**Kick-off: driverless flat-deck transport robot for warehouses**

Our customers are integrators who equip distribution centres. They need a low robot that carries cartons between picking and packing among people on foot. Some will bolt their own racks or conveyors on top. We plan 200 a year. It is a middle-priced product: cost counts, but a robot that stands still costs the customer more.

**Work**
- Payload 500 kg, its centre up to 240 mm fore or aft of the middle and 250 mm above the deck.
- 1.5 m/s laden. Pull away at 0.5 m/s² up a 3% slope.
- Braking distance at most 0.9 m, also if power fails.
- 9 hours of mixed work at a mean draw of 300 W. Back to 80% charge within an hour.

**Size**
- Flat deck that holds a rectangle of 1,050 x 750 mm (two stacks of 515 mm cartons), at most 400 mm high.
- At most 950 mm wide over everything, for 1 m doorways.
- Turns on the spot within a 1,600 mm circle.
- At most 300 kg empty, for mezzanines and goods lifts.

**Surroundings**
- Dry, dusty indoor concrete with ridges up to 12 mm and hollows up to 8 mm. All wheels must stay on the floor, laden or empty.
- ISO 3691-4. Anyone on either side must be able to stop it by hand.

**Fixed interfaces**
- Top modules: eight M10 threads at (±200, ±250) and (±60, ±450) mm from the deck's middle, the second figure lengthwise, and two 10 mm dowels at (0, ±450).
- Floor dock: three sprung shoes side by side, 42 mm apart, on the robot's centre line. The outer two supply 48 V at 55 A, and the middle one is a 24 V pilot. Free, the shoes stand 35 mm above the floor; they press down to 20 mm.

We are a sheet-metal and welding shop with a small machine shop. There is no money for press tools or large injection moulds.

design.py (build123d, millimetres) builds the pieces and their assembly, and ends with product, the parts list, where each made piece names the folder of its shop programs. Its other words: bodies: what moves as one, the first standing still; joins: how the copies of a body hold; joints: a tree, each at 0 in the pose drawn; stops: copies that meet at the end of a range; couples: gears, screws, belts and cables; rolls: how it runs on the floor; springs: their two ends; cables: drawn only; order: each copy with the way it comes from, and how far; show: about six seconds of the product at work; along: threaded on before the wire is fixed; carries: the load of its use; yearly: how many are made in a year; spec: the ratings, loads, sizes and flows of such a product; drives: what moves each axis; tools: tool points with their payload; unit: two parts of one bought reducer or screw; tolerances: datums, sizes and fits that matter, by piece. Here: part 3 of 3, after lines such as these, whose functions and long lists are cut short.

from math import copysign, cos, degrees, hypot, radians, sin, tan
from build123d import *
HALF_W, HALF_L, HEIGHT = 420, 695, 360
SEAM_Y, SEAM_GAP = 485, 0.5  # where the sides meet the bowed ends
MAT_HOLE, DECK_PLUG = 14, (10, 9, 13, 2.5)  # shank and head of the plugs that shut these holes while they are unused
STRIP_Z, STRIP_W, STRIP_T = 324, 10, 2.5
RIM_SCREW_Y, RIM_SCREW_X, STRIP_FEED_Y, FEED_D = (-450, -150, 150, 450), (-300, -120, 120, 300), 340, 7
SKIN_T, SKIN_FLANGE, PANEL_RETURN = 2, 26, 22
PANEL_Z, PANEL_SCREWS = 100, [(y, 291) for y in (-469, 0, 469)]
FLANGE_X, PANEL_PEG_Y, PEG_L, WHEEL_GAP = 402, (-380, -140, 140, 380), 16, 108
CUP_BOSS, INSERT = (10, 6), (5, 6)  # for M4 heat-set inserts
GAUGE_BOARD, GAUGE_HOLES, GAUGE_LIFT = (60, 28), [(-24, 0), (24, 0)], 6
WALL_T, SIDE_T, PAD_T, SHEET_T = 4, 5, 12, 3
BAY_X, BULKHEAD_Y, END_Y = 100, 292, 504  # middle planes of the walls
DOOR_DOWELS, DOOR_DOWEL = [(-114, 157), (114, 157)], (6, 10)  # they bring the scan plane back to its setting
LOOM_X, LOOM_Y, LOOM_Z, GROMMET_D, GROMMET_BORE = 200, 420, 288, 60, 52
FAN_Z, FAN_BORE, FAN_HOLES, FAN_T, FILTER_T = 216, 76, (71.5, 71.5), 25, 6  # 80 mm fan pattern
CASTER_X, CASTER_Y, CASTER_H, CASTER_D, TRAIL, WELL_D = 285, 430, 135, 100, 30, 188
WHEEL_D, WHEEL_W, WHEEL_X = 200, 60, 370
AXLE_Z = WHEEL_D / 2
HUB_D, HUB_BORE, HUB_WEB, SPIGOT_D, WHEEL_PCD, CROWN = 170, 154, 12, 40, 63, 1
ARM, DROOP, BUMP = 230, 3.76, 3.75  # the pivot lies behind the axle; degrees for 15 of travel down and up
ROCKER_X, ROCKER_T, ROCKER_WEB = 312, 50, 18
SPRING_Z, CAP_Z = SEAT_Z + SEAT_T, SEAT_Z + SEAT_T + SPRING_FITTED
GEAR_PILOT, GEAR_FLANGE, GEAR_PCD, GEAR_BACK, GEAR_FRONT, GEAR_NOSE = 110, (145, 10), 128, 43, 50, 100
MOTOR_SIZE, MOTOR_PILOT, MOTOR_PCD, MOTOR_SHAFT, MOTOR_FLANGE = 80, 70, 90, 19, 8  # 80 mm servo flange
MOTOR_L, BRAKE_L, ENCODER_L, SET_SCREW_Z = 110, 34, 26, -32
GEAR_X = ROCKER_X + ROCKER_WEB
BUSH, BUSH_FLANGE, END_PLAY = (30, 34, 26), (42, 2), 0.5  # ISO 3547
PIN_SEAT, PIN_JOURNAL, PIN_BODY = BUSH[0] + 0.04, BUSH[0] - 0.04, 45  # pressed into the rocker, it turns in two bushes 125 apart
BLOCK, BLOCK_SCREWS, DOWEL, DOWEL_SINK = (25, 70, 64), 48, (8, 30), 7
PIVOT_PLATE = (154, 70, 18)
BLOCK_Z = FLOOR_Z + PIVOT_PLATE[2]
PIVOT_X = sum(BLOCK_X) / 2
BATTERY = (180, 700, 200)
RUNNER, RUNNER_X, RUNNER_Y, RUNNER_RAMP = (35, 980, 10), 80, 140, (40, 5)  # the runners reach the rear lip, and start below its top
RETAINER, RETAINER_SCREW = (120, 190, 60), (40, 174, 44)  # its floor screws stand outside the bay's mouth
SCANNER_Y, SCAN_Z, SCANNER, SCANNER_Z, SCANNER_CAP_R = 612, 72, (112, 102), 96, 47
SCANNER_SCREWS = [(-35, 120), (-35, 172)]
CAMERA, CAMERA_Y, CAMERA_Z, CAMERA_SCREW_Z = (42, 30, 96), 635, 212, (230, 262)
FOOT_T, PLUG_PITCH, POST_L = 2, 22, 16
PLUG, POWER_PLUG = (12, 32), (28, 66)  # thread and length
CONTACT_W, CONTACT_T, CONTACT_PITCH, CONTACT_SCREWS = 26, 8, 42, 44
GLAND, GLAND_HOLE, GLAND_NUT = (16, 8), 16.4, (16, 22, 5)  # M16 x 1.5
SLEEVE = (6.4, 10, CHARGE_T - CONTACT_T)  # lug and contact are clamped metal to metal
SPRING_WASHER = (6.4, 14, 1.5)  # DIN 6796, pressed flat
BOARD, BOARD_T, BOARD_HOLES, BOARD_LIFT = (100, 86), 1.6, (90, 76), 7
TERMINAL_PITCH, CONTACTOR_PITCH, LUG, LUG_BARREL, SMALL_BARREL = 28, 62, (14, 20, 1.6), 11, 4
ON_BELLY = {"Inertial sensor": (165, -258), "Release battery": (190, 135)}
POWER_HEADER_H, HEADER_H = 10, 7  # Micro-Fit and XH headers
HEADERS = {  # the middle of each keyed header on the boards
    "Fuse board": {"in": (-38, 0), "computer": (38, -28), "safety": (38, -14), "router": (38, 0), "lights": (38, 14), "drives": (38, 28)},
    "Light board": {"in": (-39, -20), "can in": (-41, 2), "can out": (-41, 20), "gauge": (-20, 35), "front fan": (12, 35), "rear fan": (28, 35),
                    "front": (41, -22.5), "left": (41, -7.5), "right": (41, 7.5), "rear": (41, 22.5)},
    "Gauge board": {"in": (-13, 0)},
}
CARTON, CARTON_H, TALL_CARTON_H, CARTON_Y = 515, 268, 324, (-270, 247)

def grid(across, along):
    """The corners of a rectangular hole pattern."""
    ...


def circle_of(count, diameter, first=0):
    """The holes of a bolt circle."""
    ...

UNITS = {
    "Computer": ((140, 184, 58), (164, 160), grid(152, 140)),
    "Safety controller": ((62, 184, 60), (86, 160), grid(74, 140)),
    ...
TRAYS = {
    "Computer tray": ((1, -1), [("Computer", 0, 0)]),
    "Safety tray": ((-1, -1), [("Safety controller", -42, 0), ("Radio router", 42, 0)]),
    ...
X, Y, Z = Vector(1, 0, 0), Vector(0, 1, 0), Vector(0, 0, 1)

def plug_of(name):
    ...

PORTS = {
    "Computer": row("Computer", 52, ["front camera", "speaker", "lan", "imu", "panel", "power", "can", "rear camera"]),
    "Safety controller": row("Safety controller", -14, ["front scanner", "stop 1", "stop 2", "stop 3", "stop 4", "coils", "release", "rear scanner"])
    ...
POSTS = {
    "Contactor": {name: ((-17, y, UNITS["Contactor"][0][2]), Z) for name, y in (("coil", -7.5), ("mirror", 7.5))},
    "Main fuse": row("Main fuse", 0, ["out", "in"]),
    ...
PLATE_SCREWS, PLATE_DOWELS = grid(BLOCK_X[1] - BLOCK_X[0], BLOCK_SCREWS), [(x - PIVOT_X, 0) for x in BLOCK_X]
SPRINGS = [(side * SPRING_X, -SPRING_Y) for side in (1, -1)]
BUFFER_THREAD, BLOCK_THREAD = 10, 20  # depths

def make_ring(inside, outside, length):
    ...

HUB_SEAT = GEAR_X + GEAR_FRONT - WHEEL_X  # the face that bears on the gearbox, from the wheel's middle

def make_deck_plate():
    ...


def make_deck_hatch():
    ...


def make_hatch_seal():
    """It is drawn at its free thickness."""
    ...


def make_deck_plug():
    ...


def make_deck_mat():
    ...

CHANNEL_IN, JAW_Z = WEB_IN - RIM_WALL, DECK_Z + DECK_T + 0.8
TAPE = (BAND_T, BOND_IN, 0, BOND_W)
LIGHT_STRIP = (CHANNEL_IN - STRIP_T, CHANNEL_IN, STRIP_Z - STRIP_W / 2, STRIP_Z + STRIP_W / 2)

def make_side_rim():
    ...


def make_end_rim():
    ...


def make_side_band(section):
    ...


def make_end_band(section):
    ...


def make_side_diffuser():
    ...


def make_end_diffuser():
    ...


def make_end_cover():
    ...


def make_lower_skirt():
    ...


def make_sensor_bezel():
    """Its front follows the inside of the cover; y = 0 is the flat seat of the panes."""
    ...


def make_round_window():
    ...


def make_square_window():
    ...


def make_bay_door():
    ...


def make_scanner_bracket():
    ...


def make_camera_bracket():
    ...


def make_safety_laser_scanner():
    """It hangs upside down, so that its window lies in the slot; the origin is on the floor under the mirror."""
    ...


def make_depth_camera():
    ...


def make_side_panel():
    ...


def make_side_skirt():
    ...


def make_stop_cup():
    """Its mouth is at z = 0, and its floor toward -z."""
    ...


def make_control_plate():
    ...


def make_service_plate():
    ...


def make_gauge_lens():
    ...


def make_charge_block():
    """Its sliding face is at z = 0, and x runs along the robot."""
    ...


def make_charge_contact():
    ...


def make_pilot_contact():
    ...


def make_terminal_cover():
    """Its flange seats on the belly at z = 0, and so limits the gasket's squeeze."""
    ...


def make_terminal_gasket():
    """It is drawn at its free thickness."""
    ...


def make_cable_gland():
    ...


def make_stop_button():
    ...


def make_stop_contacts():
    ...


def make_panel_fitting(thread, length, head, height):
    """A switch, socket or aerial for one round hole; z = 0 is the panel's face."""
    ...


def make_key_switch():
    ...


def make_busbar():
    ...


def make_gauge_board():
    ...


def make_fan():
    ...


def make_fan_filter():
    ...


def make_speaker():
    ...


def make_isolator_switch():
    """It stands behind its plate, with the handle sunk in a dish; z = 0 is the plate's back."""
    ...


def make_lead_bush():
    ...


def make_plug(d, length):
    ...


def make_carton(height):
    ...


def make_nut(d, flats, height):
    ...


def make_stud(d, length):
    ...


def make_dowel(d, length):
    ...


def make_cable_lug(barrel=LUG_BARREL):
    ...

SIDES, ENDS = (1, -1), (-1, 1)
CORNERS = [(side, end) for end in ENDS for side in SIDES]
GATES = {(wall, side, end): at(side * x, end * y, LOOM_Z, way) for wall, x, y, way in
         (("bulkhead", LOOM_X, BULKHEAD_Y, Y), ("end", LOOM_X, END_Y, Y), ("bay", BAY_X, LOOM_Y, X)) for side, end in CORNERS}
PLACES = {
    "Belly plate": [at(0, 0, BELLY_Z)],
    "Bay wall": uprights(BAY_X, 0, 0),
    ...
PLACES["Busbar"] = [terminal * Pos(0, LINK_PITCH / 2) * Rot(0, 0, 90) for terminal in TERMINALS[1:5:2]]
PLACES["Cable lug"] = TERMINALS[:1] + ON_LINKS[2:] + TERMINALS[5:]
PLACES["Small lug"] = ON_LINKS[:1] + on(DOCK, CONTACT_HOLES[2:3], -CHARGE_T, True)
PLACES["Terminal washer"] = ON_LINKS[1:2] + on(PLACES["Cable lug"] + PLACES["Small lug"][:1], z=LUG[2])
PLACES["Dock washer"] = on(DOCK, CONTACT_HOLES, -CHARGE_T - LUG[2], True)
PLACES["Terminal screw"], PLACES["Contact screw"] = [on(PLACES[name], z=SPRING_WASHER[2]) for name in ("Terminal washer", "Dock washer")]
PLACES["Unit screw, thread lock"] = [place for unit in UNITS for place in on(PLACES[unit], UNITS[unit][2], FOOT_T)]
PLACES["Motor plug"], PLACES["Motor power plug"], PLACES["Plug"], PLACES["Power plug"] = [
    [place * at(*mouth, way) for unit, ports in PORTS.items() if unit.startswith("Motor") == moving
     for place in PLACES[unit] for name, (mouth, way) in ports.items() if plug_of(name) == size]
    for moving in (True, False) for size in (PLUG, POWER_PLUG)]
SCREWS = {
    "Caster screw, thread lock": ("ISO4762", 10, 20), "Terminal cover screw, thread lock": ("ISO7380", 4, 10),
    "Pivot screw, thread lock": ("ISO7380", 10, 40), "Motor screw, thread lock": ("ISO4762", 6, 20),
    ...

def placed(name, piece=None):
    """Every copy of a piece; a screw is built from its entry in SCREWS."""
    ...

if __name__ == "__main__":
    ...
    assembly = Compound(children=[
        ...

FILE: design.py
        *placed("Board standoff", make_ring(3, 4.2, SHEET_T + BOARD_LIFT)),  # Board standoff
        *placed("Board screw"),  # Board screw
        *placed("Fan", make_fan()),  # Fan
        *placed("Fan filter", make_fan_filter()),  # Fan filter
        *placed("Speaker", make_speaker()),  # Speaker
        *placed("Speaker screw"),  # Speaker screw
        *placed("Service plate", make_service_plate()),  # Service plate
        *placed("Isolator switch", make_isolator_switch()),  # Isolator switch
        *placed("Isolator screw, thread lock"),  # Isolator screw, thread lock
        *placed("Fan screw"),  # Fan screw
        *placed("Aerial", make_panel_fitting(22, 20, 46, 26)),  # Aerial
        *placed("Brake release switch", make_key_switch()),  # Brake release switch
        *placed("Wall nut", make_nut(22, 27, 5)),  # Wall nut
        *placed("Stop cup", make_stop_cup()),  # Stop cup
        *placed("Cup insert", make_ring(4, INSERT[0], -INSERT[1])),  # Cup insert
        *placed("Cup screw"),  # Cup screw
        *placed("Stop legend", make_ring(22.3, 46, 1)),  # Stop legend
        *placed("Emergency stop button", make_stop_button()),  # Emergency stop button
        *placed("Stop contacts", make_stop_contacts()),  # Stop contacts
        *placed("Control plate", make_control_plate()),  # Control plate
        *placed("Control screw, thread lock"),  # Control screw, thread lock
        *placed("Push button", make_panel_fitting(19, 28, 22, 3)),  # Push button
        *placed("Reset button", make_panel_fitting(19, 28, 22, 3)),  # Reset button
        *placed("Service socket", make_panel_fitting(19, 28, 22, 4)),  # Service socket
        *placed("Key switch", make_key_switch()),  # Key switch
        *placed("Panel nut", make_nut(19, 22, 3)),  # Panel nut
        *placed("Gauge lens", make_gauge_lens()),  # Gauge lens
        *placed("Gauge standoff", make_ring(3, 4.2, SKIN_T + GAUGE_LIFT)),  # Gauge standoff
        *placed("Gauge board", make_gauge_board()),  # Gauge board
        *placed("Gauge screw"),  # Gauge screw
        *placed("Charge block", make_charge_block()),  # Charge block
        *placed("Charge block screw, thread lock"),  # Charge block screw, thread lock
        *placed("Charge contact", make_charge_contact()),  # Charge contact
        *placed("Pilot contact", make_pilot_contact()),  # Pilot contact
        *placed("Contact sleeve", make_ring(*SLEEVE)),  # Contact sleeve
        *placed("Charge lug", make_cable_lug()),  # Charge lug
        *placed("Terminal cover", make_terminal_cover()),  # Terminal cover
        *placed("Terminal gasket", make_terminal_gasket()),  # Terminal gasket
        *placed("Cable gland", make_cable_gland()),  # Cable gland
        *placed("Gland nut", make_nut(*GLAND_NUT)),  # Gland nut
        *placed("Terminal cover screw, thread lock"),  # Terminal cover screw, thread lock
        *placed("Bay door", make_bay_door()),  # Bay door
        *placed("Door dowel", make_dowel(*DOOR_DOWEL)),  # Door dowel
        *placed("Door screw, thread lock"),  # Door screw, thread lock
        *placed("Scanner bracket", make_scanner_bracket()),  # Scanner bracket
        *placed("Camera bracket", make_camera_bracket()),  # Camera bracket
        *placed("Bracket screw, thread lock"),  # Bracket screw, thread lock
        *placed("Safety laser scanner", make_safety_laser_scanner()),  # Safety laser scanner
        *placed("Scanner screw, thread lock"),  # Scanner screw, thread lock
        *placed("Depth camera", make_depth_camera()),  # Depth camera
        *placed("Camera screw, thread lock"),  # Camera screw, thread lock
        *placed("Deck plate", make_deck_plate()),  # Deck plate
        *placed("Deck screw, thread lock"),  # Deck screw, thread lock
        *placed("Deck hatch", make_deck_hatch()),  # Deck hatch
        *placed("Hatch seal", make_hatch_seal()),  # Hatch seal
        *placed("Mount stopper", make_deck_plug()),  # Mount stopper
        *placed("Dowel hole stopper", make_deck_plug()),  # Dowel hole stopper
        *placed("Hatch screw, thread lock"),  # Hatch screw, thread lock
        *placed("Deck mat", make_deck_mat()),  # Deck mat
        *placed("Side rim", make_side_rim()),  # Side rim
        *placed("Side light strip", make_side_band(LIGHT_STRIP)),  # Side light strip
        *placed("Side tape", make_side_band(TAPE)),  # Side tape
        *placed("Side diffuser", make_side_diffuser()),  # Side diffuser
        *placed("Side panel", make_side_panel()),  # Side panel
        *placed("Side skirt", make_side_skirt()),  # Side skirt
        *placed("End rim", make_end_rim()),  # End rim
        *placed("End light strip", make_end_band(LIGHT_STRIP)),  # End light strip
        *placed("End tape", make_end_band(TAPE)),  # End tape
        *placed("End diffuser", make_end_diffuser()),  # End diffuser
        *placed("End cover", make_end_cover()),  # End cover
        *placed("Lead bush", make_lead_bush()),  # Lead bush
        *placed("Rim screw, thread lock"),  # Rim screw, thread lock
        *placed("Cover pad", make_ring(5.5, 12, 1.2)),  # Cover pad
        *placed("Cover screw"),  # Cover screw
        *placed("Sensor bezel", make_sensor_bezel()),  # Sensor bezel
        *placed("Round window", make_round_window()),  # Round window
        *placed("Square window", make_square_window()),  # Square window
        *placed("Lower skirt", make_lower_skirt()),  # Lower skirt
        *placed("Lower skirt screw"),  # Lower skirt screw
        *placed("Panel screw, thread lock"),  # Panel screw, thread lock
        *placed("Panel peg", make_stud(4, PEG_L)),  # Panel peg
        *placed("Skirt screw, thread lock"),  # Skirt screw, thread lock
        *placed("Carton", make_carton(CARTON_H)),  # Carton
        *placed("Tall carton", make_carton(TALL_CARTON_H)),  # Tall carton
        *placed("Busbar", make_busbar()),  # Busbar
        *placed("Cable lug", make_cable_lug()),  # Cable lug
        *placed("Small lug", make_cable_lug(SMALL_BARREL)),  # Small lug
        *placed("Terminal washer", make_ring(*SPRING_WASHER)),  # Terminal washer
        *placed("Terminal screw"),  # Terminal screw
        *placed("Contact washer", make_ring(6.4, 12, LUG[2])),  # Contact washer
        *placed("Dock washer", make_ring(*SPRING_WASHER)),  # Dock washer
        *placed("Contact screw"),  # Contact screw
        *placed("Unit screw, thread lock"),  # Unit screw, thread lock
        *placed("Motor plug", make_plug(*PLUG)),  # Motor plug
        *placed("Motor power plug", make_plug(*POWER_PLUG)),  # Motor power plug
        *placed("Plug", make_plug(*PLUG)),  # Plug
        *placed("Power plug", make_plug(*POWER_PLUG)),  # Power plug
    ])


# Names of copies
def copies(*names, side=0, end=0):
    """The copies of these pieces, or only those on one side or at one end."""
    return [f"{name}-{k}" for name in names for k, place in enumerate(PLACES[name], 1)
            if (not side or side * place.position.X > BAY_X) and (not end or end * place.position.Y > 0)]


def place_of(copy):
    name, _, number = copy.rpartition("-")
    return PLACES[name][int(number) - 1]


def way_of(place, way=Z):
    return (place * Pos(way)).position - place.position


def numbers(vector):
    return [round(v, 3) for v in vector]


# The harness
RUN_Z, GATE_LEAD = 300, 36  # the height at which leads cross a compartment, and their straight run at a grommet
LOOP_Y, RISE_Y = -220, -180  # the motors' cables turn back or rise here, in free loops that follow the rockers
LANES = {gate: [] for gate in GATES}


def spot(copy, point, way=Z):
    """A cable's end on a copy: where it is and which way it leaves."""
    return (place_of(copy) * Pos(point)).position, way_of(place_of(copy), way)


def port(copy, name):
    unit = copy.rpartition("-")[0]
    (root, way), length = (PORTS[unit][name], plug_of(name)[1]) if name in PORTS.get(unit, {}) else (POSTS[unit][name], POST_L)
    return spot(copy, Vector(root) + way * length, way)


def header(board, name):
    power = board == "Fuse board" or name == "in"
    return spot(f"{board}-1", (*HEADERS[board][name], BOARD_T + (POWER_HEADER_H if power else HEADER_H)))


def lug(copy):
    return spot(copy, (LUG[0], 0, LUG[1]))


def lane(gate, d):
    """The free place in a grommet that is nearest to its middle."""
    spots = sorted(((u, v) for u in range(-20, 21) for v in range(-20, 21)), key=lambda p: hypot(*p))
    u, v = next(p for p in spots if all(hypot(p[0] - a, p[1] - b) > (d + other) / 2 for a, b, other in LANES[gate]))
    LANES[gate].append((u, v, d))
    return (GATES[gate] * Pos(u, v)).position


def lead_out(end, d):
    point, way = end
    return point + way * max(4 * d + 4, RUN_Z - point.Z if way.Z > 0.9 and point.Z > CASTER_H else 0)


def cable(d, colour, start, way, end, moving=None, bend=6):
    """A cable from start, through grommets and past corners, to end; bend is its radius in diameters, and moving the body that carries its start."""
    corners = [start[0], lead_out(start, d)]
    for step in way:
        if step in GATES:
            middle, axis = lane(step, d), way_of(GATES[step])
            axis *= copysign(GATE_LEAD, axis.dot(middle - corners[-1]))
            corners += [p for p in (middle - axis, middle + axis) if min((p - lead_out(e, d)).length for e in (start, end)) > 6 * d + 12]
        else:
            corners.append(Vector(step))
    corners += [lead_out(end, d), end[0]]
    corners[1:-1] = [b for a, b, c in zip(corners, corners[1:], corners[2:]) if (b - a).get_angle(c - b) > 0.5]
    through = [start]
    for k, (a, b, c) in enumerate(zip(corners, corners[1:], corners[2:])):
        before, after = (b - a).normalized(), (c - b).normalized()
        room = min((b - a).length * (0.9 if k == 0 else 0.48), (c - b).length * (0.9 if k == len(corners) - 3 else 0.48))
        leg = min(room, max(2 * d, bend * d * tan(radians(before.get_angle(after) / 2))))
        through += [(b - before * leg, before), (b + after * leg, after)]
    through.append((end[0], -end[1]))
    return {"d": d, "finish": f"{colour} rubber",
            "through": [[moving if moving and k < 2 else "frame", numbers(p), numbers(w)] for k, (p, w) in enumerate(through)]}


# Loom ways: along a side from front to rear, across an end from left to right, and out into a nose
LEFT, RIGHT = [[("bulkhead", side, end) for end in ENDS] for side in SIDES]
FRONT, REAR = [[("bay", side, end) for side in SIDES] for end in ENDS]
NOSE = {corner: [("end", *corner)] for corner in CORNERS}
BEHIND_PANEL = [(350, -345, RUN_Z)]
PC, SAFETY, ROUTER, BUS = "Computer-1", "Safety controller-1", "Radio router-1", "Negative bus-1"
SIDE_NAMES, END_NAMES = ("left", "right"), ("front", "rear")

ISOLATOR_SWITCH, RELEASE_KEY = "Isolator switch-1", spot("Brake release switch-1", (0, 0, -28), -Z)
ABOVE_CELLS = [(250, 170, 210), (LOOM_X + 20, 200, LOOM_Z)] + LEFT[1:]

def from_dock(d, colour, copy, way, end):
    """A lead from one of the dock's lugs, straight up through its gland and out of the battery bay to the right."""
    start = lug(copy)
    return cable(d, colour, start, [(start[0].X, start[0].Y, 160), (CONTACT_PITCH, -LOOM_Y, LOOM_Z)] + FRONT[1:] + way, end)


POWER_CABLES = [
    cable(10, "red", port("Battery pack-1", "plus"), REAR[1:], port("Main fuse-1", "in")),
    cable(10, "black", port("Battery pack-1", "minus"), REAR[1:], port(BUS, "battery")),
    cable(10, "red", port("Main fuse-1", "out"), RIGHT[1:], port(ISOLATOR_SWITCH, "in")),
    cable(10, "red", port(ISOLATOR_SWITCH, "out"), RIGHT[1:], lug("Cable lug-2")),
    cable(10, "red", lug("Cable lug-1"), [], port("Drive fuses-1", "in")),
    cable(7, "red", port("Drive fuses-1", "left"), REAR[::-1] + LEFT[1:], port("Servo drive-1", "plus")),
    cable(7, "black", port(BUS, "left drive"), REAR[::-1] + LEFT[1:], port("Servo drive-1", "minus")),
    cable(7, "red", port("Drive fuses-1", "right"), RIGHT[1:], port("Servo drive-2", "plus")),
    cable(7, "black", port(BUS, "right drive"), RIGHT[1:], port("Servo drive-2", "minus")),
    from_dock(10, "black", "Charge lug-2", RIGHT, port(BUS, "charge")),  # it has the sharpest turn, and takes the grommet's middle
    from_dock(10, "red", "Charge lug-1", RIGHT, lug("Cable lug-4")),
    from_dock(5, "orange", "Small lug-2", RIGHT[:1] + [(-LOOM_X - 20, 170, LOOM_Z)], port(ISOLATOR_SWITCH, "pilot in")),
    cable(3, "orange", port(ISOLATOR_SWITCH, "pilot out"), RIGHT[1:], port("Contactor-3", "coil")),
    cable(3, "black", port("Contactor-3", "coil"), [], port(BUS, "charge")),
    cable(10, "red", lug("Cable lug-3"), [], port("Branch fuse-1", "in")),
    cable(3, "red", port("Branch fuse-1", "out"), [], port("Precharge resistor-1", "in")),
    cable(3, "red", port("Precharge resistor-1", "out"), [], lug("Small lug-1")),
    cable(4, "red", port("Branch fuse-1", "out"), REAR[::-1], port("Converter-1", "plus")),
    cable(4, "black", port(BUS, "converter"), REAR[::-1], port("Converter-1", "minus")),
    cable(6, "black", port("Converter-1", "out"), [], header("Fuse board", "in")),
    cable(5, "black", header("Fuse board", "computer"), LEFT[::-1], port(PC, "power")),
    cable(5, "black", header("Fuse board", "safety"), REAR + RIGHT[::-1], port(SAFETY, "power")),
    cable(4, "black", header("Fuse board", "router"), REAR + RIGHT[::-1], port(ROUTER, "power")),
    cable(4, "black", header("Fuse board", "lights"), [], header("Light board", "in")),
    cable(4, "black", header("Fuse board", "drives"), LEFT[1:], port("Servo drive-1", "logic")),
    cable(4, "black", header("Fuse board", "drives"), REAR + RIGHT[1:], port("Servo drive-2", "logic")),
    cable(4, "black", port("Release battery-1", "trickle"), ABOVE_CELLS, header("Fuse board", "drives")),
    cable(4, "black", port("Release battery-1", "out"), ABOVE_CELLS + REAR, RELEASE_KEY),
]
MOTOR_CABLES = [
    *[cable(d, colour, start, [(start[0].X, LOOP_Y, start[0].Z), (end[0].X, LOOP_Y, end[0].Z)], end, f"{name} rocker", 10)
      for k, name in enumerate(SIDE_NAMES, 1)
      for d, colour, part, socket, inlet in ((12, "orange", "housing", "phases", "phases"), (4, "black", "brake", "coil", "brake"),
                                             (5, "green", "encoder", "data", "encoder"))
      for start, end in [(port(f"Motor {part}-{k}", socket), port(f"Servo drive-{k}", inlet))]],
    *[cable(4, colour, start, [(start[0].X, RISE_Y, start[0].Z), (side * LOOM_X, RISE_Y, LOOM_Z)] + way, end, f"{name} rocker", 10)
      for k, name, side, ahead, astern in ((1, "left", 1, LEFT[:1] + FRONT, LEFT[1:] + REAR), (2, "right", -1, RIGHT[:1], RIGHT[1:]))
      for colour, start, way, end in (("yellow", port(f"Motor encoder-{k}", "safe"), ahead, port(SAFETY, f"{name} encoder")),
                                      ("black", port(f"Motor brake-{k}", "release"), astern, RELEASE_KEY))],
]
SAFETY_CABLES = [
    *[cable(4, "yellow", spot(f"Stop contacts-{k}", (0, -15, 36), -Y), way, port(SAFETY, f"stop {k}"))
      for k, way in enumerate((FRONT, [], LEFT[::-1] + FRONT, RIGHT[::-1]), 1)],
    *[cable(3, "yellow", port(f"Contactor-{k}", "coil"), RIGHT[::-1], port(SAFETY, "coils")) for k in (1, 2)],
    *[cable(3, "yellow", port(f"Contactor-{k}", "mirror"), RIGHT[::-1], port(SAFETY, "mirrors")) for k in (1, 2, 3)],
    cable(5, "yellow", port("Servo drive-1", "enable"), LEFT[:1] + FRONT, port(SAFETY, "left drive")),
    cable(5, "yellow", port("Servo drive-2", "enable"), RIGHT[:1], port(SAFETY, "right drive")),
    cable(4, "yellow", RELEASE_KEY, RIGHT[::-1], port(SAFETY, "release")),
    *[cable(3, "yellow", spot(copy, (0, 0, -28), -Z), BEHIND_PANEL + FRONT, port(SAFETY, "panel")) for copy in copies("Reset button", "Key switch")],
    *[cable(5, colour, port(f"Safety laser scanner-{k}", socket), way, port(unit, f"{name} scanner"))
      for k, name, way in ((1, "front", NOSE[-1, -1]), (2, "rear", NOSE[-1, 1] + RIGHT[::-1]))
      for colour, socket, unit in (("yellow", "system", SAFETY), ("blue", "lan", ROUTER))],
]
DATA_CABLES = [
    cable(5, "blue", port(PC, "lan"), FRONT, port(ROUTER, "computer")),
    cable(5, "blue", port(SAFETY, "lan"), [], port(ROUTER, "safety")),
    cable(5, "grey", port("Depth camera-1", "usb"), NOSE[1, -1], port(PC, "front camera")),
    cable(5, "grey", port("Depth camera-2", "usb"), NOSE[1, 1] + LEFT[::-1], port(PC, "rear camera")),
    cable(4, "grey", port("Inertial sensor-1", "data"), LEFT[:1], port(PC, "imu")),
    cable(3, "grey", spot("Speaker-1", (0, 40, 21), Y), NOSE[-1, -1] + FRONT[::-1], port(PC, "speaker")),
    cable(5, "purple", port(PC, "can"), LEFT[:1], port("Servo drive-1", "can in")),
    cable(5, "purple", port("Servo drive-1", "can out"), LEFT[1:] + REAR + RIGHT[1:], port("Servo drive-2", "can in")),
    cable(5, "purple", port("Servo drive-2", "can out"), RIGHT[1:] + REAR[::-1], header("Light board", "can in")),
    cable(5, "purple", header("Light board", "can out"), REAR[:1], port("Battery pack-1", "can")),
    cable(3, "black", spot("Aerial-1", (0, 0, -20), -Z), FRONT, port(ROUTER, "aerial 1")),
    cable(3, "black", spot("Aerial-2", (0, 0, -20), -Z), [], port(ROUTER, "aerial 2")),
    *[cable(3, "grey", spot(copy, (0, 0, -28), -Z), BEHIND_PANEL, port(PC, "panel")) for copy in ("Push button-3", "Service socket-3")],
    *[cable(3, "grey", spot(f"Push button-{k}", (0, 0, -28), -Z), BEHIND_PANEL + [(LOOM_X + 40, -370, LOOM_Z)] + LEFT + REAR[:1], port("Battery pack-1", "wake"))
      for k in (1, 2)],
    *[cable(3, "blue", spot(f"Service socket-{k}", (0, 0, -28), -Z), BEHIND_PANEL + FRONT, port(ROUTER, f"service {k}")) for k in (1, 2)],
]
LIGHT_CABLES = [
    cable(4, "white", header("Light board", "left"), [(340, STRIP_FEED_Y, STRIP_Z)], spot("Side light strip-1", (-CHANNEL_IN, STRIP_FEED_Y, STRIP_Z), -X)),
    cable(4, "white", header("Light board", "right"), REAR + [(-340, STRIP_FEED_Y, STRIP_Z)],
          spot("Side light strip-2", (-CHANNEL_IN, -STRIP_FEED_Y, STRIP_Z), -X)),
    *[cable(4, "white", header("Light board", name), way + [(0, end * SCANNER_Y, STRIP_Z)],
            spot(f"End light strip-{k}", (0, HALF_L - SEAM_Y - CHANNEL_IN, STRIP_Z), -Y))
      for k, name, end, way in ((1, "front", -1, LEFT[::-1] + NOSE[1, -1]), (2, "rear", 1, NOSE[1, 1]))],
    cable(3, "black", spot("Fan-1", (0, 40, 21), Y), NOSE[1, -1] + LEFT, header("Light board", "front fan")),
    cable(3, "black", spot("Fan-2", (0, 40, 21), Y), NOSE[1, 1], header("Light board", "rear fan")),
    cable(3, "black", spot("Fan-3", (0, 40, 21), Y), NOSE[-1, 1] + REAR[::-1], header("Light board", "rear fan")),
    cable(4, "white", spot("Gauge board-1", (*HEADERS["Gauge board"]["in"], -HEADER_H), -Z), [(350, -270, 240), (350, -345, RUN_Z)] + LEFT,
          header("Light board", "gauge")),
]

# The order of assembly
MOTOR = ("Motor housing", "Motor stator", "Motor rotor", "Motor bearing", "Motor brake", "Motor encoder")
GEARBOX = ("Gearbox housing", "Gearbox output", "Gearbox input", "Gearbox bearing", "Gearbox seal")
SIDE_FRAMES, BULKHEADS, FLOORS = copies("Side frame"), copies("Bulkhead"), copies("Caster pad")


def put(names, way=Z, travel=400):
    return [{"put": names, "from": numbers(way), "travel": travel}]


def lead(names, *moves):
    """A step of several straight moves, from the copy's place outward."""
    return [{"put": names, "path": [numbers(move) for move in moves]}]


def drive_in(names, travel=35, way=Z, beyond=None):
    """Steps that bring copies in along their own axes, one step a direction; beyond is the move that comes before."""
    batches = {}
    for copy in names:
        batches.setdefault(tuple(numbers(way_of(place_of(copy), way))), []).append(copy)
    return [step for axis, batch in batches.items() for step in (lead(batch, Vector(axis) * travel, beyond) if beyond else put(batch, axis, travel))]


def group(name, first, *steps):
    return [{"group": name, "steps": [{"put": first}, *[step for some in steps for step in some]]}]


def frame_order():
    steps = [{"put": ["Belly plate-1"]}] + put(copies("Bay wall")) + put(BULKHEADS) + put(copies("Spring pad", "Caster guard")) + put(copies("Stop post"))
    for end in ENDS:
        for name in ("Caster pad", "End wall", "Cover bracket"):
            steps += put(copies(name, end=end), end * Y)
    steps += put(copies("Deck rail"))
    for side, frame in zip(SIDES, SIDE_FRAMES):
        steps += put(copies("Skirt lug", side=side), side * X) + put([frame], side * X)
    steps += drive_in(copies("Grommet", "Door dowel"), 12)
    for k, (side, end) in enumerate(CORNERS, 1):
        steps += group(f"cup {k}", [f"Stop cup-{k}"], drive_in(copies("Cup insert", side=side, end=end))) + lead([f"@cup {k}"], -100 * side * X, 300 * Z)
    steps += drive_in(copies("Cup screw"))
    steps += group("dock", ["Charge block-1"], drive_in(copies("Charge contact", "Pilot contact")), drive_in(copies("Contact sleeve"), 20, -Z),
                   drive_in(copies("Charge lug", "Contact washer") + ["Small lug-2"]), drive_in(copies("Dock washer")), drive_in(copies("Contact screw")))
    steps += put(["@dock"], -Z, 60) + drive_in(copies("Charge block screw, thread lock"))
    steps += group("hood", ["Terminal cover-1"], put(["Terminal gasket-1"], -Z, 20), drive_in(copies("Cable gland")), drive_in(copies("Gland nut")))
    steps += put(["@hood"]) + drive_in(copies("Terminal cover screw, thread lock"))
    steps += put(copies(*ON_BELLY)) + drive_in(copies("Unit screw, thread lock")[-2 * len(ON_BELLY):])
    steps += drive_in(copies("Heat spreader"), 20) + drive_in(copies("Servo drive"), 20)
    return steps + drive_in(copies("Drive screw, thread lock"), 320)


def drive_order(k, side):
    out, name = side * X, SIDE_NAMES[k - 1]

    def own(*names):
        return copies(*names, side=side)

    blocks = [group(f"block {n}", [f"Pivot block-{n}"], drive_in([f"Pivot bush-{n}"], 40, -Z)) for n in (k, k + 2)]
    return [
        *group(f"{name} pivot plate", own("Pivot plate"), put(own("Pivot dowel"), Z, 40)), *lead([f"@{name} pivot plate"], 60 * Z, 300 * out),
        *blocks[0], *blocks[1],
        *group(f"{name} arm", own("Rocker"), put(own("Pivot pin"), -out, 100), put([f"@block {k}"], -out, 40), put([f"@block {k + 2}"], out, 40),
               drive_in(own("Bump stop", "Spring seat"))),
        *lead([f"@{name} arm"], (DOWEL_SINK + 1) * Z, 300 * out), *drive_in(own("Pivot screw, thread lock"), 50),
        # The spring goes in at its free length, which the rod outreaches, and the nut draws it down
        *[step for piece in ("Wheel spring", "Spring cap") for step in lead(own(piece), 10 * Z, -40 * out, 300 * Z)],
        *put(own("Spring rod, thread lock")), *drive_in([f"Jam nut-{k}"]), *put(own("Preload nut"), Z, 150), *put([f"Jam nut-{k + 2}"], Z, 150),
        *group(f"{name} drive", own(*GEARBOX), put(own(*MOTOR), -out, 60), drive_in(own("Motor screw, thread lock")),
               drive_in(own("Hub set screw, thread lock"), 100), drive_in(own("Gearbox stopper"))),
        *put([f"@{name} drive"], out), *drive_in(own("Gearbox screw, thread lock")),
        *group(f"{name} wheel", own("Wheel hub"), [{"put": own("Wheel tread"), "in_place": "poured"}]),
        *put([f"@{name} wheel"], out, 100), *drive_in(own("Wheel screw, thread lock"))]


def caster_order():
    steps = [step for side, end in CORNERS for step in put(copies("Caster plate", "Caster fork", "Caster wheel", side=side, end=end), -Z, 150)]
    return steps + drive_in(copies("Caster washer")) + drive_in(copies("Caster screw, thread lock"))


def electrics_order():
    steps = []
    extras = {"Board tray": [put(copies("Fuse board", "Light board")), drive_in(copies("Board screw"))],
              "Power tray": [put(copies("Busbar")), put(copies("Cable lug") + ["Small lug-1"]), put(copies("Terminal washer")),
                             drive_in(copies("Terminal screw"))]}
    for tray, ((side, end), load) in TRAYS.items():
        clinched = put(copies("Clinch nut", "Board standoff", side=side, end=end), -Z, 40)
        screws = [screw for screw in copies("Unit screw, thread lock", side=side, end=end) if place_of(screw).position.Z > CASTER_H]
        steps += group(tray.lower(), copies(tray), clinched, put(copies(*dict.fromkeys(unit for unit, _, _ in load))), drive_in(screws), *extras.get(tray, []))
        steps += lead([f"@{tray.lower()}"], 250 * Z)
    steps += drive_in(copies("Tray screw, thread lock"), 14)
    steps += drive_in(copies("Stop legend"), 60) + drive_in(copies("Emergency stop button"), 60) + drive_in(copies("Stop contacts"), 35, Z, 300 * Z)
    steps += group("controls", ["Control plate-1"], put(copies("Gauge standoff", "Gauge lens"), X, 20),
                   put(copies("Push button", "Reset button", "Service socket", "Key switch"), X, 40), drive_in(copies("Panel nut", side=1)),
                   put(["Gauge board-1"], -X, 40), drive_in(copies("Gauge screw")))
    steps += group("service", ["Service plate-1"], drive_in(["Isolator switch-1"], 20, -Z), drive_in(copies("Isolator screw, thread lock")),
                   drive_in(["Brake release switch-1"]), drive_in(copies("Panel nut", side=-1)))
    steps += put(["@controls"], X, 60) + put(["@service"], -X, 100) + drive_in(copies("Control screw, thread lock"))
    steps += drive_in(copies("Fan", "Speaker", "Aerial")) + drive_in(copies("Fan filter"))
    steps += drive_in(copies("Fan screw", "Speaker screw"), 40) + drive_in(copies("Wall nut"), 26)
    steps += [step for k, side in enumerate(SIDES, 1) for step in lead([f"Battery runner-{k}"], -20 * side * X, 1100 * Y)]
    retaining = copies("Retainer screw, thread lock")
    steps += drive_in(copies("Runner screw")) + put(["Battery stop-1"]) + drive_in(retaining[:2], 400)
    steps += put(["Battery pack-1"], Y, 1100) + put(["Battery retainer-1"], Y) + drive_in(retaining[2:], 400)
    for name, end in zip(END_NAMES, ENDS):
        steps += group(f"{name} camera", copies("Camera bracket", end=end), put(copies("Depth camera", end=end), end * Y, 40),
                       drive_in(copies("Camera screw, thread lock", end=end)))
        steps += group(f"{name} sensors", copies("Bay door", end=end), put(copies("Scanner bracket", end=end), end * Y), put([f"@{name} camera"], end * Y),
                       drive_in(copies("Bracket screw, thread lock", end=end)), put(copies("Safety laser scanner", end=end), end * Y),
                       drive_in(copies("Scanner screw, thread lock", end=end)))
        steps += put([f"@{name} sensors"], end * Y)
    return steps + drive_in(copies("Door screw, thread lock")) + drive_in(copies("Plug", "Power plug", "Motor plug", "Motor power plug"), 10)


def skin_order():
    steps = group("deck", ["Deck plate-1"], *[drive_in(copies(f"Side {part}"), 40, X) + drive_in(copies(f"End {part}"), 250, Y)
                                              for part in ("rim", "light strip", "tape", "diffuser")],
                  drive_in(copies("Rim screw, thread lock")), drive_in(copies("Lead bush"), 10))
    for name, side in zip(SIDE_NAMES, SIDES):
        steps += group(f"{name} skirt", copies("Side skirt", side=side), put(copies("Panel peg", side=side), -Z, PEG_L + 4))
        steps += put([f"@{name} skirt"], side * X, 60)
    steps += drive_in(copies("Skirt screw, thread lock")) + drive_in(copies("Lower skirt"), 250, Y) + drive_in(copies("Lower skirt screw"), 400)
    steps += put(["@deck"])
    for hatch, seal in zip(copies("Deck hatch"), copies("Hatch seal")):
        steps += group(hatch.lower(), [hatch], [{"put": [seal], "in_place": "wound"}]) + put([f"@{hatch.lower()}"])
    steps += drive_in(copies("Deck screw, thread lock", "Hatch screw, thread lock", "Mount stopper", "Dowel hole stopper")) + put(["Deck mat-1"])
    for side in SIDES:  # a panel is set on its pegs and swung shut
        swing = {"at": [side * (HALF_W - 2 * SKIN_T), 0, PANEL_Z], "axis": [0, side, 0], "angle": 6.5}
        steps += [lead(copies("Side panel", side=side), PEG_L * Z, 60 * side * X)[0] | {"turn": swing}]
    steps += drive_in(copies("Panel screw, thread lock")) + drive_in(copies("Cover pad"))
    for name, end in zip(END_NAMES, ENDS):
        steps += group(f"{name} cover", copies("End cover", end=end), put(copies("Sensor bezel", end=end), -end * Y, 250),
                       put(copies("Round window", "Square window", end=end), end * Y, 40))
        steps += put([f"@{name} cover"], end * Y)
    return steps + drive_in(copies("Cover screw")) + put(["Carton-1", "Tall carton-1"]) + put(["Carton-2", "Carton-3"])


def joined(first, second, how):
    """Copy k of one piece to copy k of the other; the shorter list repeats."""
    a, b = copies(first), copies(second)
    return [[a[k % len(a)], b[k % len(b)], how] for k in range(max(len(a), len(b)))]


WELDS = [  # MIG fillets, stitched
    *[[copy, "Belly plate-1", "weld"] for copy in copies("Bay wall", "End wall", "Spring pad", "Caster guard", "Skirt lug") + BULKHEADS],
    *[[a, b, "weld"] for wall, floor, ear, bay, frame, rail
      in zip(BULKHEADS, FLOORS, copies("Skirt lug"), 2 * copies("Bay wall"), 2 * SIDE_FRAMES, 2 * copies("Deck rail")[2:])
      for a, b in ((wall, bay), (floor, bay), (floor, wall), (ear, wall), (frame, floor), (frame, wall), (rail, wall))],
    *[[copy, f"End wall-{k}", "weld"] for k, end in enumerate(ENDS, 1)
      for copy in copies("Bay wall", "Deck rail") + copies("Caster pad", "Cover bracket", end=end)],
    *[[f"{a}-{k}", f"{b}-{k}", "weld"] for k in (1, 2)
      for a, b in (("Deck rail", "Bay wall"), ("Spring pad", "Bulkhead"), ("Stop post", "Spring pad"), ("Stop post", "Bulkhead"))],
]


def made(material, finish, *names):
    return {name: {"folder": name.lower().replace(" ", "_"), "material": material, "finish": finish} for name in names}


def thread(d, pitch, mouth, way, length, male=False):
    return {"male": male, "d": d, "pitch": pitch, "from": numbers(mouth), "to": numbers(Vector(mouth) + way * length)}


def bought(name, what, finish, grams, *threads, **more):
    sockets = [thread(plug_of(socket)[0], 1, mouth, -way, 7) for socket, (mouth, way) in PORTS.get(name, {}).items()]
    return {name: {"bought": what, "finish": finish, "grams": grams, "threads": [*threads, *sockets], **more}}


STEEL, GREY, DARK = "mild steel S235", "#666a7e plastic", "#26272b paint"
MOTOR_UNIT = "brushless servo motor 48 V 750 W 3000 rpm, 80 mm flange, with spring-applied brake 24 V 3.2 N m and two-channel safety encoder"
GEAR_UNIT = "planetary wheel gearbox 20:1, two stages, 120 N m, output bearings 6010 for 7 kN"
CASTER_UNIT = "twin-wheel swivel castor 100 mm, 350 kg, antistatic polyurethane on ball bearings, plate 135 x 110"
PIECES = {
    **made(STEEL, DARK, "Belly plate", "Bay wall", "Bulkhead", "End wall", "Caster pad", "Deck rail", "Side frame", "Skirt lug", "Cover bracket",
           "Caster guard", "Spring pad", "Stop post", "Bay door", "Scanner bracket", "Camera bracket"),
    **made(STEEL, "zinc steel", "Battery stop", "Battery retainer", "Pivot block", "Pivot plate"),
    **made("free-cutting steel 11SMnPb30", "zinc steel", "Spring seat", "Spring cap"),
    **made("spring steel", "blackened steel", "Wheel spring"),
    **made("aluminium 5052-H32", "aluminium", *TRAYS),
    **made("structural steel S355", "zinc steel", "Rocker", "Wheel hub"),
    **made("alloy steel 42CrMo4", "blackened steel", "Pivot pin"),
    **made("rubber", "#a87a34 plastic", "Wheel tread"),  # polyurethane rubber (AU) of 92 Shore A
    **made("aluminium 6061-T6", "aluminium", "Deck plate", "Deck hatch", "Heat spreader"),
    **made("rubber NBR", "#67657a plastic", "Deck mat"),
    **made("aluminium 6063-T6", "#d6d6da paint", "Side rim", "End rim"),
    **made("acrylic", "#dff3ff plastic", "Side diffuser", "End diffuser", "Gauge lens"),
    **made("acrylic", "#0e1830 plastic", "Round window", "Square window"),
    **made("ABS", GREY, "End cover", "Lower skirt"),
    **made("ABS", "#b4b4b8 plastic", "Stop cup"),
    **made("PA12", "black plastic", "Sensor bezel", "Terminal cover"),
    **made("foam", "black rubber", "Terminal gasket"),  # closed-cell EPDM sponge
    **made("aluminium 5052-H32", "#e4e2e2 paint", "Side panel"),
    **made("aluminium 5052-H32", "#39445e paint", "Control plate", "Service plate"),
    **made("steel DC01", "#55576a paint", "Side skirt"),
    **made("acetal (POM)", "black plastic", "Charge block"),
    **made("acetal (POM)", "white plastic", "Battery runner"),
    **made("copper", "nickel", "Charge contact", "Pilot contact", "Busbar"),
    **made("FR4", "green", "Fuse board", "Light board", "Gauge board"),

    **bought("Motor housing", MOTOR_UNIT, "black paint", 850),
    **bought("Motor stator", MOTOR_UNIT, "copper", 950),
    **bought("Motor rotor", MOTOR_UNIT, "steel", 950),
    **bought("Motor bearing", MOTOR_UNIT, "steel", 70),
    **bought("Motor brake", MOTOR_UNIT, "dark grey paint", 750),
    **bought("Motor encoder", MOTOR_UNIT, "#b02820 plastic", 160),
    **bought("Gearbox housing", GEAR_UNIT, "blackened steel", 2600, *[thread(6, 1, (x, y, -GEAR_BACK), Z, 15) for x, y in circle_of(4, MOTOR_PCD, 45)]),
    **bought("Gearbox output", GEAR_UNIT, "steel", 1600, *[thread(8, 1.25, (x, y, GEAR_FRONT), -Z, 15) for x, y in circle_of(6, WHEEL_PCD)]),
    **bought("Gearbox input", GEAR_UNIT, "steel", 110, thread(5, 0.8, (0, MOTOR_SHAFT / 2, SET_SCREW_Z), Y, 5.5)),
    **bought("Gearbox bearing", GEAR_UNIT, "steel", 260),
    **bought("Gearbox seal", GEAR_UNIT, "black rubber", 20, material="rubber NBR"),
    **bought("Caster plate", CASTER_UNIT, "zinc steel", 950),
    **bought("Caster fork", CASTER_UNIT, "zinc steel", 1500),
    **bought("Caster wheel", CASTER_UNIT, "#3a342e plastic", 700),
    **bought("Pivot bush", "flanged plain bearing bush ISO 3547 30 x 34 x 26, steel-backed bronze with PTFE", "brass", 46),
    **bought("Bump stop", "rubber buffer 30 x 12 with M8 stud", "black rubber", 20, thread(8, 1.25, (0, 0, 0), -Z, BUFFER_THREAD, True)),
    **bought("Battery pack", "lithium-ion battery pack 48 V 60 Ah with BMS protection, thermistors, shunt, contactor and wake input", DARK, 31000,
             *[thread(6, 1, (side * RETAINER_SCREW[0], BATTERY[1] / 2, RETAINER_SCREW[2] - RUNNER[2]), -Y, 10) for side in SIDES]),
    **bought("Release battery", "NiMH back-up battery 24 V 2 Ah, with trickle charger, thermistor and fuse", DARK, 750),
    **bought("Servo drive", "servo controller 48 V, 20 A lasting, 60 A peak, CANopen, with separate logic supply, safe torque off and brake output",
             "#2d4f86 paint", 650),
    **bought("Computer", "fanless industrial computer 24 V 60 W", "aluminium", 2000),
    **bought("Safety controller", "two-channel safety controller 24 V 5 W with speed monitor", "#f0c010 plastic", 600),
    **bought("Radio router", "dual-band Wi-Fi router and Ethernet switch 24 V 8 W, for external antennas", "#3a6ea5 paint", 450),
    **bought("Converter", "DC-DC converter 48 V to 24 V 300 W, with input fuse", "aluminium", 650),
    **bought("Contactor", "sealed DC contactor 150 A, coil 24 V 3 W with suppressor, and mirror contact", "black plastic", 380,
             *[thread(6, 1, (0, y * TERMINAL_PITCH / 2, UNITS["Contactor"][0][2]), -Z, 12) for y in (-1, 1)]),
    **bought("Main fuse", "bolt-down fuse 80 A 58 V in covered holder", "#b02820 plastic", 130),
    **bought("Branch fuse", "blade fuse 15 A 58 V in covered holder", "#b02820 plastic", 30),
    **bought("Drive fuses", "two bolt-down fuses 40 A 58 V in one covered holder", "#b02820 plastic", 110),
    **bought("Precharge resistor", "aluminium-clad resistor 47 ohm", "brass", 35),
    **bought("Negative bus", "insulated five-stud bus bar 150 A", "black plastic", 200),
    **bought("Inertial sensor", "six-axis inertial sensor, USB, 0.5 W", "orange paint", 60),
    **bought("Isolator switch", "lockable battery isolator switch 48 V 150 A, with auxiliary pole", "#b02820 plastic", 320,
             *[thread(4, 0.7, (x, y, 0), -Z, 10) for x, y in grid(*FAN_HOLES)]),
    **bought("Fan", "brushless fan 80 x 25, 24 V 2 W", "black plastic", 85),
    **bought("Fan filter", "guard with filter fleece, 80 mm", "black plastic", 20),
    **bought("Speaker", "boxed speaker 80 mm 8 ohm 5 W", "black plastic", 180),
    **bought("Safety laser scanner", "safety laser scanner 275 degrees, 30 m, 24 V 7 W", "#1c1d22 plastic", 1150,
             *[thread(5, 0.8, (side * SCANNER[0] / 2, y, z), -side * X, 9) for side in SIDES for y, z in SCANNER_SCREWS]),
    **bought("Depth camera", "depth camera, USB 3, 3 W", "black plastic", 160, *[thread(4, 0.7, (0, 0, z), Y, 9) for z in CAMERA_SCREW_Z]),
    **bought("Side light strip", "self-adhesive RGB LED strip 24 V 10 W, 10 wide, 970 long", "#bfe4ff plastic", 30),
    **bought("End light strip", "self-adhesive RGB LED strip 24 V 10 W, 10 wide, 1000 long", "#bfe4ff plastic", 30),
    **bought("Side tape", "double-sided acrylic foam tape 5 x 0.5, 970 long", "white plastic", 2, material="foam"),
    **bought("End tape", "double-sided acrylic foam tape 5 x 0.5, 1015 long", "white plastic", 2, material="foam"),
    # Head and contact block are one switch: the head's plunger opens the contacts, and the leads end on the block
    **bought("Emergency stop button", "emergency stop button, 40 mm latching mushroom head, 22 mm", "#d03028 plastic", 45,
             thread(22, 1.5, (0, 0, 0), -Z, 13, True)),
    **bought("Stop contacts", "contact block, two normally closed, 24 V 2 A, with clamping collar", "black plastic", 40, thread(22, 1.5, (0, 0, 0), Z, 12)),
    **bought("Stop legend", "legend ring 46 mm for a 22 mm button", "#d8b830 plastic", 2),
    **bought("Push button", "lit push button 19 mm, 24 V", "stainless steel", 22, thread(19, 1, (0, 0, 0), -Z, 14, True)),
    **bought("Reset button", "green lit push button 19 mm, 24 V", "#c8f5c0 plastic", 22, thread(19, 1, (0, 0, 0), -Z, 14, True)),
    **bought("Service socket", "capped panel socket 19 mm, Ethernet or USB", "#10162c plastic", 15, thread(19, 1, (0, 0, 0), -Z, 14, True)),
    **bought("Key switch", "key switch 19 mm, 24 V", "chrome", 30, thread(19, 1, (0, 0, 0), -Z, 14, True)),
    **bought("Panel nut", "panel nut M19 x 1", "nickel", 4, thread(19, 1, (0, 0, 0), Z, 3)),
    **bought("Aerial", "dual-band puck antenna, stud mount", "black plastic", 60, thread(22, 1.5, (0, 0, 0), -Z, 14, True)),
    **bought("Brake release switch", "two-pole key switch 19 mm, 24 V 3 A, key captive when on", "chrome", 30, thread(19, 1, (0, 0, 0), -Z, 14, True)),
    **bought("Wall nut", "panel nut M22 x 1.5", "nickel", 8, thread(22, 1.5, (0, 0, 0), Z, 5)),
    **bought("Gland nut", "nylon lock nut M16 x 1.5", "black plastic", 1, thread(GLAND[0], 1.5, (0, 0, 0), Z, GLAND_NUT[2]), material="PA6"),
    **bought("Plug", "keyed cable plug M12 x 1", "black plastic", 12, thread(12, 1, (0, 0, 0), -Z, 5, True)),
    **bought("Motor plug", "keyed shielded cable plug M12 x 1", "black plastic", 14, thread(12, 1, (0, 0, 0), -Z, 5, True)),
    **bought("Power plug", "keyed servo power plug M28 x 1, 60 A, with pins", "nickel", 160, thread(POWER_PLUG[0], 1, (0, 0, 0), -Z, 5, True)),
    **bought("Motor power plug", "keyed servo power plug M28 x 1, 60 A, with sleeves", "nickel", 160, thread(POWER_PLUG[0], 1, (0, 0, 0), -Z, 5, True)),
    **{name: {"bought": f"flag cable lug {area} mm2, M6", "finish": "nickel", "grams": grams, "material": "copper"}
       for name, area, grams in (("Cable lug", 25, 12), ("Charge lug", 25, 12), ("Small lug", 1.5, 5))},
    **dict.fromkeys(["Terminal washer", "Dock washer"],
                    {"bought": "conical spring washer DIN 6796 for M6", "finish": "zinc steel", "grams": 1.4, "material": "spring steel"}),
    **bought("Contact sleeve", "nickel-plated brass spacer 10 x 6.4 x 4", "nickel", 1.5, material="brass"),
    **bought("Lead bush", "rubber sleeve grommet for a 7 mm hole and a 4 mm lead", "black rubber", 0.4, material="rubber EPDM"),
    **bought("Grommet", "open rubber grommet for a 60 mm hole in 4 mm", "black rubber", 9, material="rubber EPDM"),
    **bought("Cover pad", "self-adhesive rubber pad 12 x 5.5 x 1.2", "black rubber", 0.2, material="rubber EPDM"),
    **bought("Hatch seal", "self-adhesive closed-cell EPDM foam strip 8 x 3, 980 long", "black rubber", 4, material="foam"),
    **bought("Mount stopper", "nylon blanking screw M10 with sealing collar", "black plastic", 1, thread(10, 1.5, (0, 0, 0), -Z, DECK_PLUG[1], True),
             material="PA6"),
    **bought("Dowel hole stopper", "ribbed rubber stopper for a 10 mm hole", "black rubber", 1, material="rubber EPDM"),
    **bought("Gearbox stopper", "ribbed grease-proof rubber stopper for a 10 mm hole", "black rubber", 1, material="rubber NBR"),
    **bought("Carton", "shipping carton 515 x 515 x 268", "#a27f64 paint", 1100, prop=True),
    **bought("Tall carton", "shipping carton 515 x 515 x 324", "#a27f64 paint", 1200, prop=True),
    **{name: {"bought": what} for name, what in (
        ("Pivot dowel", "ISO2338 8x30"), ("Door dowel", "ISO2338 6x10"), ("Contact washer", "ISO7089 M6"), ("Caster washer", "ISO7089 M10"),
        ("Cup insert", "INSERT M4x6"), ("Clinch nut", "CLINCH M4"), ("Board standoff", "STANDOFF M3x10"), ("Panel peg", "STUD M4x16"),
        ("Hub set screw, thread lock", "ISO4026 M5x5"), ("Spring rod, thread lock", "ROD M12x300"), ("Preload nut", "ISO4032 M12"),
        ("Jam nut", "ISO4035 M12"), ("Cable gland", "GLAND M16"))},
    "Gauge standoff": {"bought": "STANDOFF M3x8", "finish": "blackened steel"},
    **{name: {"bought": f"{standard} M{d}x{length}", "finish": "zinc steel" if name in ("Contact screw", "Terminal screw") else "blackened steel"}
       for name, (standard, d, length) in SCREWS.items()},
}

BODIES, JOINTS = {"frame": ["Belly plate-1"]}, []


def hinge(name, parent, members, point, axis, **more):
    BODIES[name] = members
    JOINTS.append({"name": name, "type": "hinge", "on": parent, "moves": name, "at": list(point), "axis": numbers(axis), **more})


for hand, sign in zip(SIDE_NAMES, SIDES):
    hinge(f"{hand} rocker", "frame",
          copies("Rocker", "Pivot pin", "Spring seat", "Bump stop", "Gearbox housing", "Gearbox bearing", "Gearbox seal", "Gearbox stopper",
                 "Gearbox screw, thread lock", "Motor housing", "Motor stator", "Motor bearing", "Motor brake", "Motor encoder",
                 "Motor screw, thread lock", "Motor plug", "Motor power plug", side=sign),
          (sign * PIVOT_X, ARM, AXLE_Z), X, range=[-BUMP, DROOP])
    hinge(f"{hand} wheel", f"{hand} rocker", copies("Wheel hub", "Wheel tread", "Wheel screw, thread lock", "Gearbox output", side=sign),
          (sign * WHEEL_X, 0, AXLE_Z), X)
    hinge(f"{hand} rotor", f"{hand} rocker", copies("Motor rotor", "Gearbox input", "Hub set screw, thread lock", side=sign),
          (sign * (GEAR_X - GEAR_BACK), 0, AXLE_Z), X)
for n, (sign, fore) in enumerate(CORNERS, 1):
    hinge(f"caster swivel {n}", "frame", [f"Caster fork-{n}"], (sign * CASTER_X, fore * CASTER_Y, CASTER_H - 15), Z)
    hinge(f"caster wheel {n}", f"caster swivel {n}", copies("Caster wheel", side=sign, end=fore), (sign * CASTER_X, fore * CASTER_Y + TRAIL, CASTER_D / 2), X)

product = {
    "name": "Freight500 autonomous mobile robot for warehouse transport",
    "yearly": 200,
    "pieces": PIECES,
    "bodies": BODIES,
    "joins": [
        *WELDS,
        *joined("Wheel tread", "Wheel hub", "overmould"),
        *[join for a, b in (("Pivot pin", "Rocker"), ("Pivot bush", "Pivot block"), ("Pivot dowel", "Pivot plate")) for join in joined(a, b, "press")],
        *[[dowel, f"End wall-{k}", "press"] for k, end in enumerate(ENDS, 1) for dowel in copies("Door dowel", end=end)],
        *[[insert, f"Stop cup-{k}", "press"] for k, (side, end) in enumerate(CORNERS, 1) for insert in copies("Cup insert", side=side, end=end)],  # hot
        # Standoffs, nuts and pegs are self-clinching: the sheet flows into their undercuts, with no interference
        *joined("Board standoff", "Board tray", "press"),
        *joined("Gauge standoff", "Control plate", "press"),
        *[[nut, f"{tray}-1", "press"] for tray, ((side, end), _) in TRAYS.items() for nut in copies("Clinch nut", side=side, end=end)],
        *[[peg, f"Side skirt-{k}", "press"] for k, side in enumerate(SIDES, 1) for peg in copies("Panel peg", side=side)],
        *[join for a, b in (("Side light strip", "Side rim"), ("End light strip", "End rim"), ("Side tape", "Side rim"),
                            ("End tape", "End rim"), ("Side diffuser", "Side tape"), ("End diffuser", "End tape"), ("Sensor bezel", "End cover"),
                            ("Round window", "Sensor bezel"), ("Square window", "Sensor bezel"), ("Gauge lens", "Control plate"),
                            ("Cover pad", "Cover bracket"), ("Hatch seal", "Deck hatch"), ("Terminal gasket", "Terminal cover"))
          for join in joined(a, b, "glue")],  # strips, tapes, pads and seals are self-adhesive; the rest takes elastic adhesive
        # The rubber bushes and stoppers are oversize, and are drawn as squeezed in their holes
        *[[bush, rim, "press"] for bush, rim in zip(copies("Lead bush"), copies("Side rim", "End rim"))],
        *joined("Dowel hole stopper", "Deck plate", "press"),
        *joined("Gearbox stopper", "Gearbox housing", "press"),
        ["Deck mat-1", "Deck plate-1", "rests"],  # it lies inside the rim, and is lifted to reach the hatches
        *[[a, b, "rests"] for a, b in (("Carton-1", "Deck mat-1"), ("Tall carton-1", "Deck mat-1"), ("Carton-2", "Carton-1"), ("Carton-3", "Tall carton-1"))],
    ],
    "joints": JOINTS,
    "stops": [{"joint": f"{hand} rocker", "at": at_angle, "between": pieces} for k, hand in enumerate(SIDE_NAMES, 1)
              for at_angle, pieces in ((-BUMP, [f"Bump stop-{k}", f"Stop post-{k}"]), (DROOP, [f"Bump stop-{k + 2}", "Belly plate-1"]))],
    "springs": [{"copy": f"Wheel spring-{k}", "from": [f"{hand} rocker", [*point, SPRING_Z]], "to": ["frame", [*point, CAP_Z]]}
                for k, (hand, point) in enumerate(zip(SIDE_NAMES, SPRINGS), 1)],
    "couples": [{"follows": f"{hand} rotor", "drive": f"{hand} wheel", "ratio": 20, "between": [f"Gearbox input-{k}", f"Gearbox output-{k}"], "unit": True}
                for k, hand in enumerate(SIDE_NAMES, 1)],
    # 2.4 N m x 20 x 0.92 = 44 N m; 860 degrees a second is 1.5 m/s
    "drives": [{"joint": f"{hand} wheel", "by": [f"Motor stator-{k}", f"Motor rotor-{k}"], "rated": 44, "peak": 100, "speed": 860, "brake": True}
               for k, hand in enumerate(SIDE_NAMES, 1)],
    "rolls": {"along": [0, -1, 0], "wheels": [*[[f"{hand} wheel", f"Wheel tread-{k}"] for k, hand in enumerate(SIDE_NAMES, 1)],
                                              *[[f"caster wheel {k}", *BODIES[f"caster wheel {k}"]] for k in (1, 2, 3, 4)]]},
    "tools": [{"on": "Deck mat-1", "at": [0, 0, HEIGHT], "payload_kg": 500}],
    "carries": [{"on": ["Deck plate-1"], "newtons": 4900}],
    # 48 V, 80 A on 25 mm2: battery, main fuse, isolator, then two contactors in series (the precharge resistor bridges the first) and
    #   the drive fuses. The on and off buttons work the pack's own contactor through its wake input, so that "off" draws nothing.
    # 48 V, 40 A on 10 mm2: one drive fuse for each servo drive (20 A lasting, 45 A for seconds).
    # Charging, 55 A on 25 mm2: dock contacts, third contactor, isolator, main fuse, battery. The dock feeds that contactor's coil with 24 V
    #   through the pilot contact and the isolator's auxiliary pole, so a flat pack charges, and an isolated robot stays dead.
    # 48 V, 15 A: isolator, branch fuse, then converter and precharge resistor.
    # 24 V, 12 A: converter, fuse board, then computer 2.5 A, safety controller 2.5 A, router 0.4 A, light board 2 A, and 1.5 A for the
    #   drives' logic and the release battery's trickle charge.
    # Each motor, brake and encoder: its servo drive, by three cables in a free loop. Each encoder's safe channels
    #   go to the safety controller.
    # 24 V, 1 A: release battery, key switch, both brakes, through diodes in their plugs; it works with the pack flat or isolated.
    # Scanners, four stop buttons, reset, key, the release key's second pole and the contactors' mirror contacts: inputs of the safety
    #   controller, which feeds the scanners, holds the first two coils, and gives each drive its enable and its brake's 24 V. On a stop
    #   the motors ramp down at 1.5 m/s2, in 0.75 m (SS1); then it cuts torque, contactors and brakes, or at once if the ramp isn't kept.
    #   Braking in reverse unloads the wheels, so reverse is held to 1.0 m/s and ramps at 1 m/s2: 0.50 m, at a friction of 0.43.
    #   Runs downhill are held to 1.4 m/s by the computer, which reads the slope from the inertial sensor.
    #   A welded contactor bars the start.
    # Cameras, inertial sensor, speaker and pause button: the computer. CAN: computer, drives, light board, battery.
    # Ethernet, each on a port of its own on the router: computer, safety controller, both scanners and two service sockets.
    # Light strips, fans and battery gauge: the light board.
    # Static charge leaves the frame by the casters' screws and antistatic treads (10 megohms at most)
    # Leads that end on one plug share its jacket, each lead on a stud has its own lug, and the looms are laced with ties
    "cables": POWER_CABLES + MOTOR_CABLES + SAFETY_CABLES + DATA_CABLES + LIGHT_CABLES,
    "order": frame_order() + drive_order(1, 1) + drive_order(2, -1) + caster_order() + electrics_order() + skin_order(),
    "show": [
        {"light": True, "seconds": 0.4},
        {"move": {"roll": 1100}, "seconds": 2.8},
        {"move": {"roll": 900, **{f"caster swivel {k}": 180 * side for k, (side, _) in enumerate(CORNERS, 1)}}, "seconds": 1},
        {"move": {"roll": 0}, "seconds": 1.8},
    ],
    "tolerances": {
        "Rocker": {"general": "ISO 2768-mK", "datums": [[0, GEAR_PCD / 2, ROCKER_WEB], [0, GEAR_PILOT / 2, ROCKER_WEB / 2]],
                   "features": [{"at": [0, 0, ROCKER_WEB / 2], "d": GEAR_PILOT, "size": "H8", "ra": 1.6},
                                {"at": [ARM, 0, ROCKER_T / 2], "d": BUSH[0], "size": "H7", "position": 0.1, "ra": 1.6}]},
        "Pivot pin": {"general": "ISO 2768-mK",
                      "features": [{"at": [r / 2, 0, z], "size": "js6", "ra": 0.4}
                                   for r, z in ((PIN_JOURNAL, -PIN_BODY - BUSH[2] / 2), (PIN_SEAT, ROCKER_T / 2), (PIN_JOURNAL, ROCKER_T + BUSH[2] / 2))]},
        "Pivot block": {"general": "ISO 2768-mK", "datums": [[0, BLOCK[1] / 2 - 2, 0]],
                        "features": [{"at": [0, 0, AXLE_Z - BLOCK_Z], "d": BUSH[1], "size": "H7", "position": 0.1}]},
        "Pivot plate": {"general": "ISO 2768-mK", "datums": [[0, 0, PIVOT_PLATE[2]]],
                        "features": [{"at": [x, y, PIVOT_PLATE[2] / 2], "size": "H7", "position": 0.05} for x, y in PLATE_DOWELS]},
        "Wheel hub": {"general": "ISO 2768-mK", "features": [{"at": [0, 0, HUB_SEAT + HUB_WEB / 2], "d": SPIGOT_D, "size": "H8"}]},
    },
    # without cartons. 9 hours hold at a mean of 300 W; driving without pause, about 6.5
    "spec": {"size": [2 * HALF_L, 2 * HALF_W, None], "grams": 267000, "volts": 48, "watts": 300, "run_hours": 9},
}
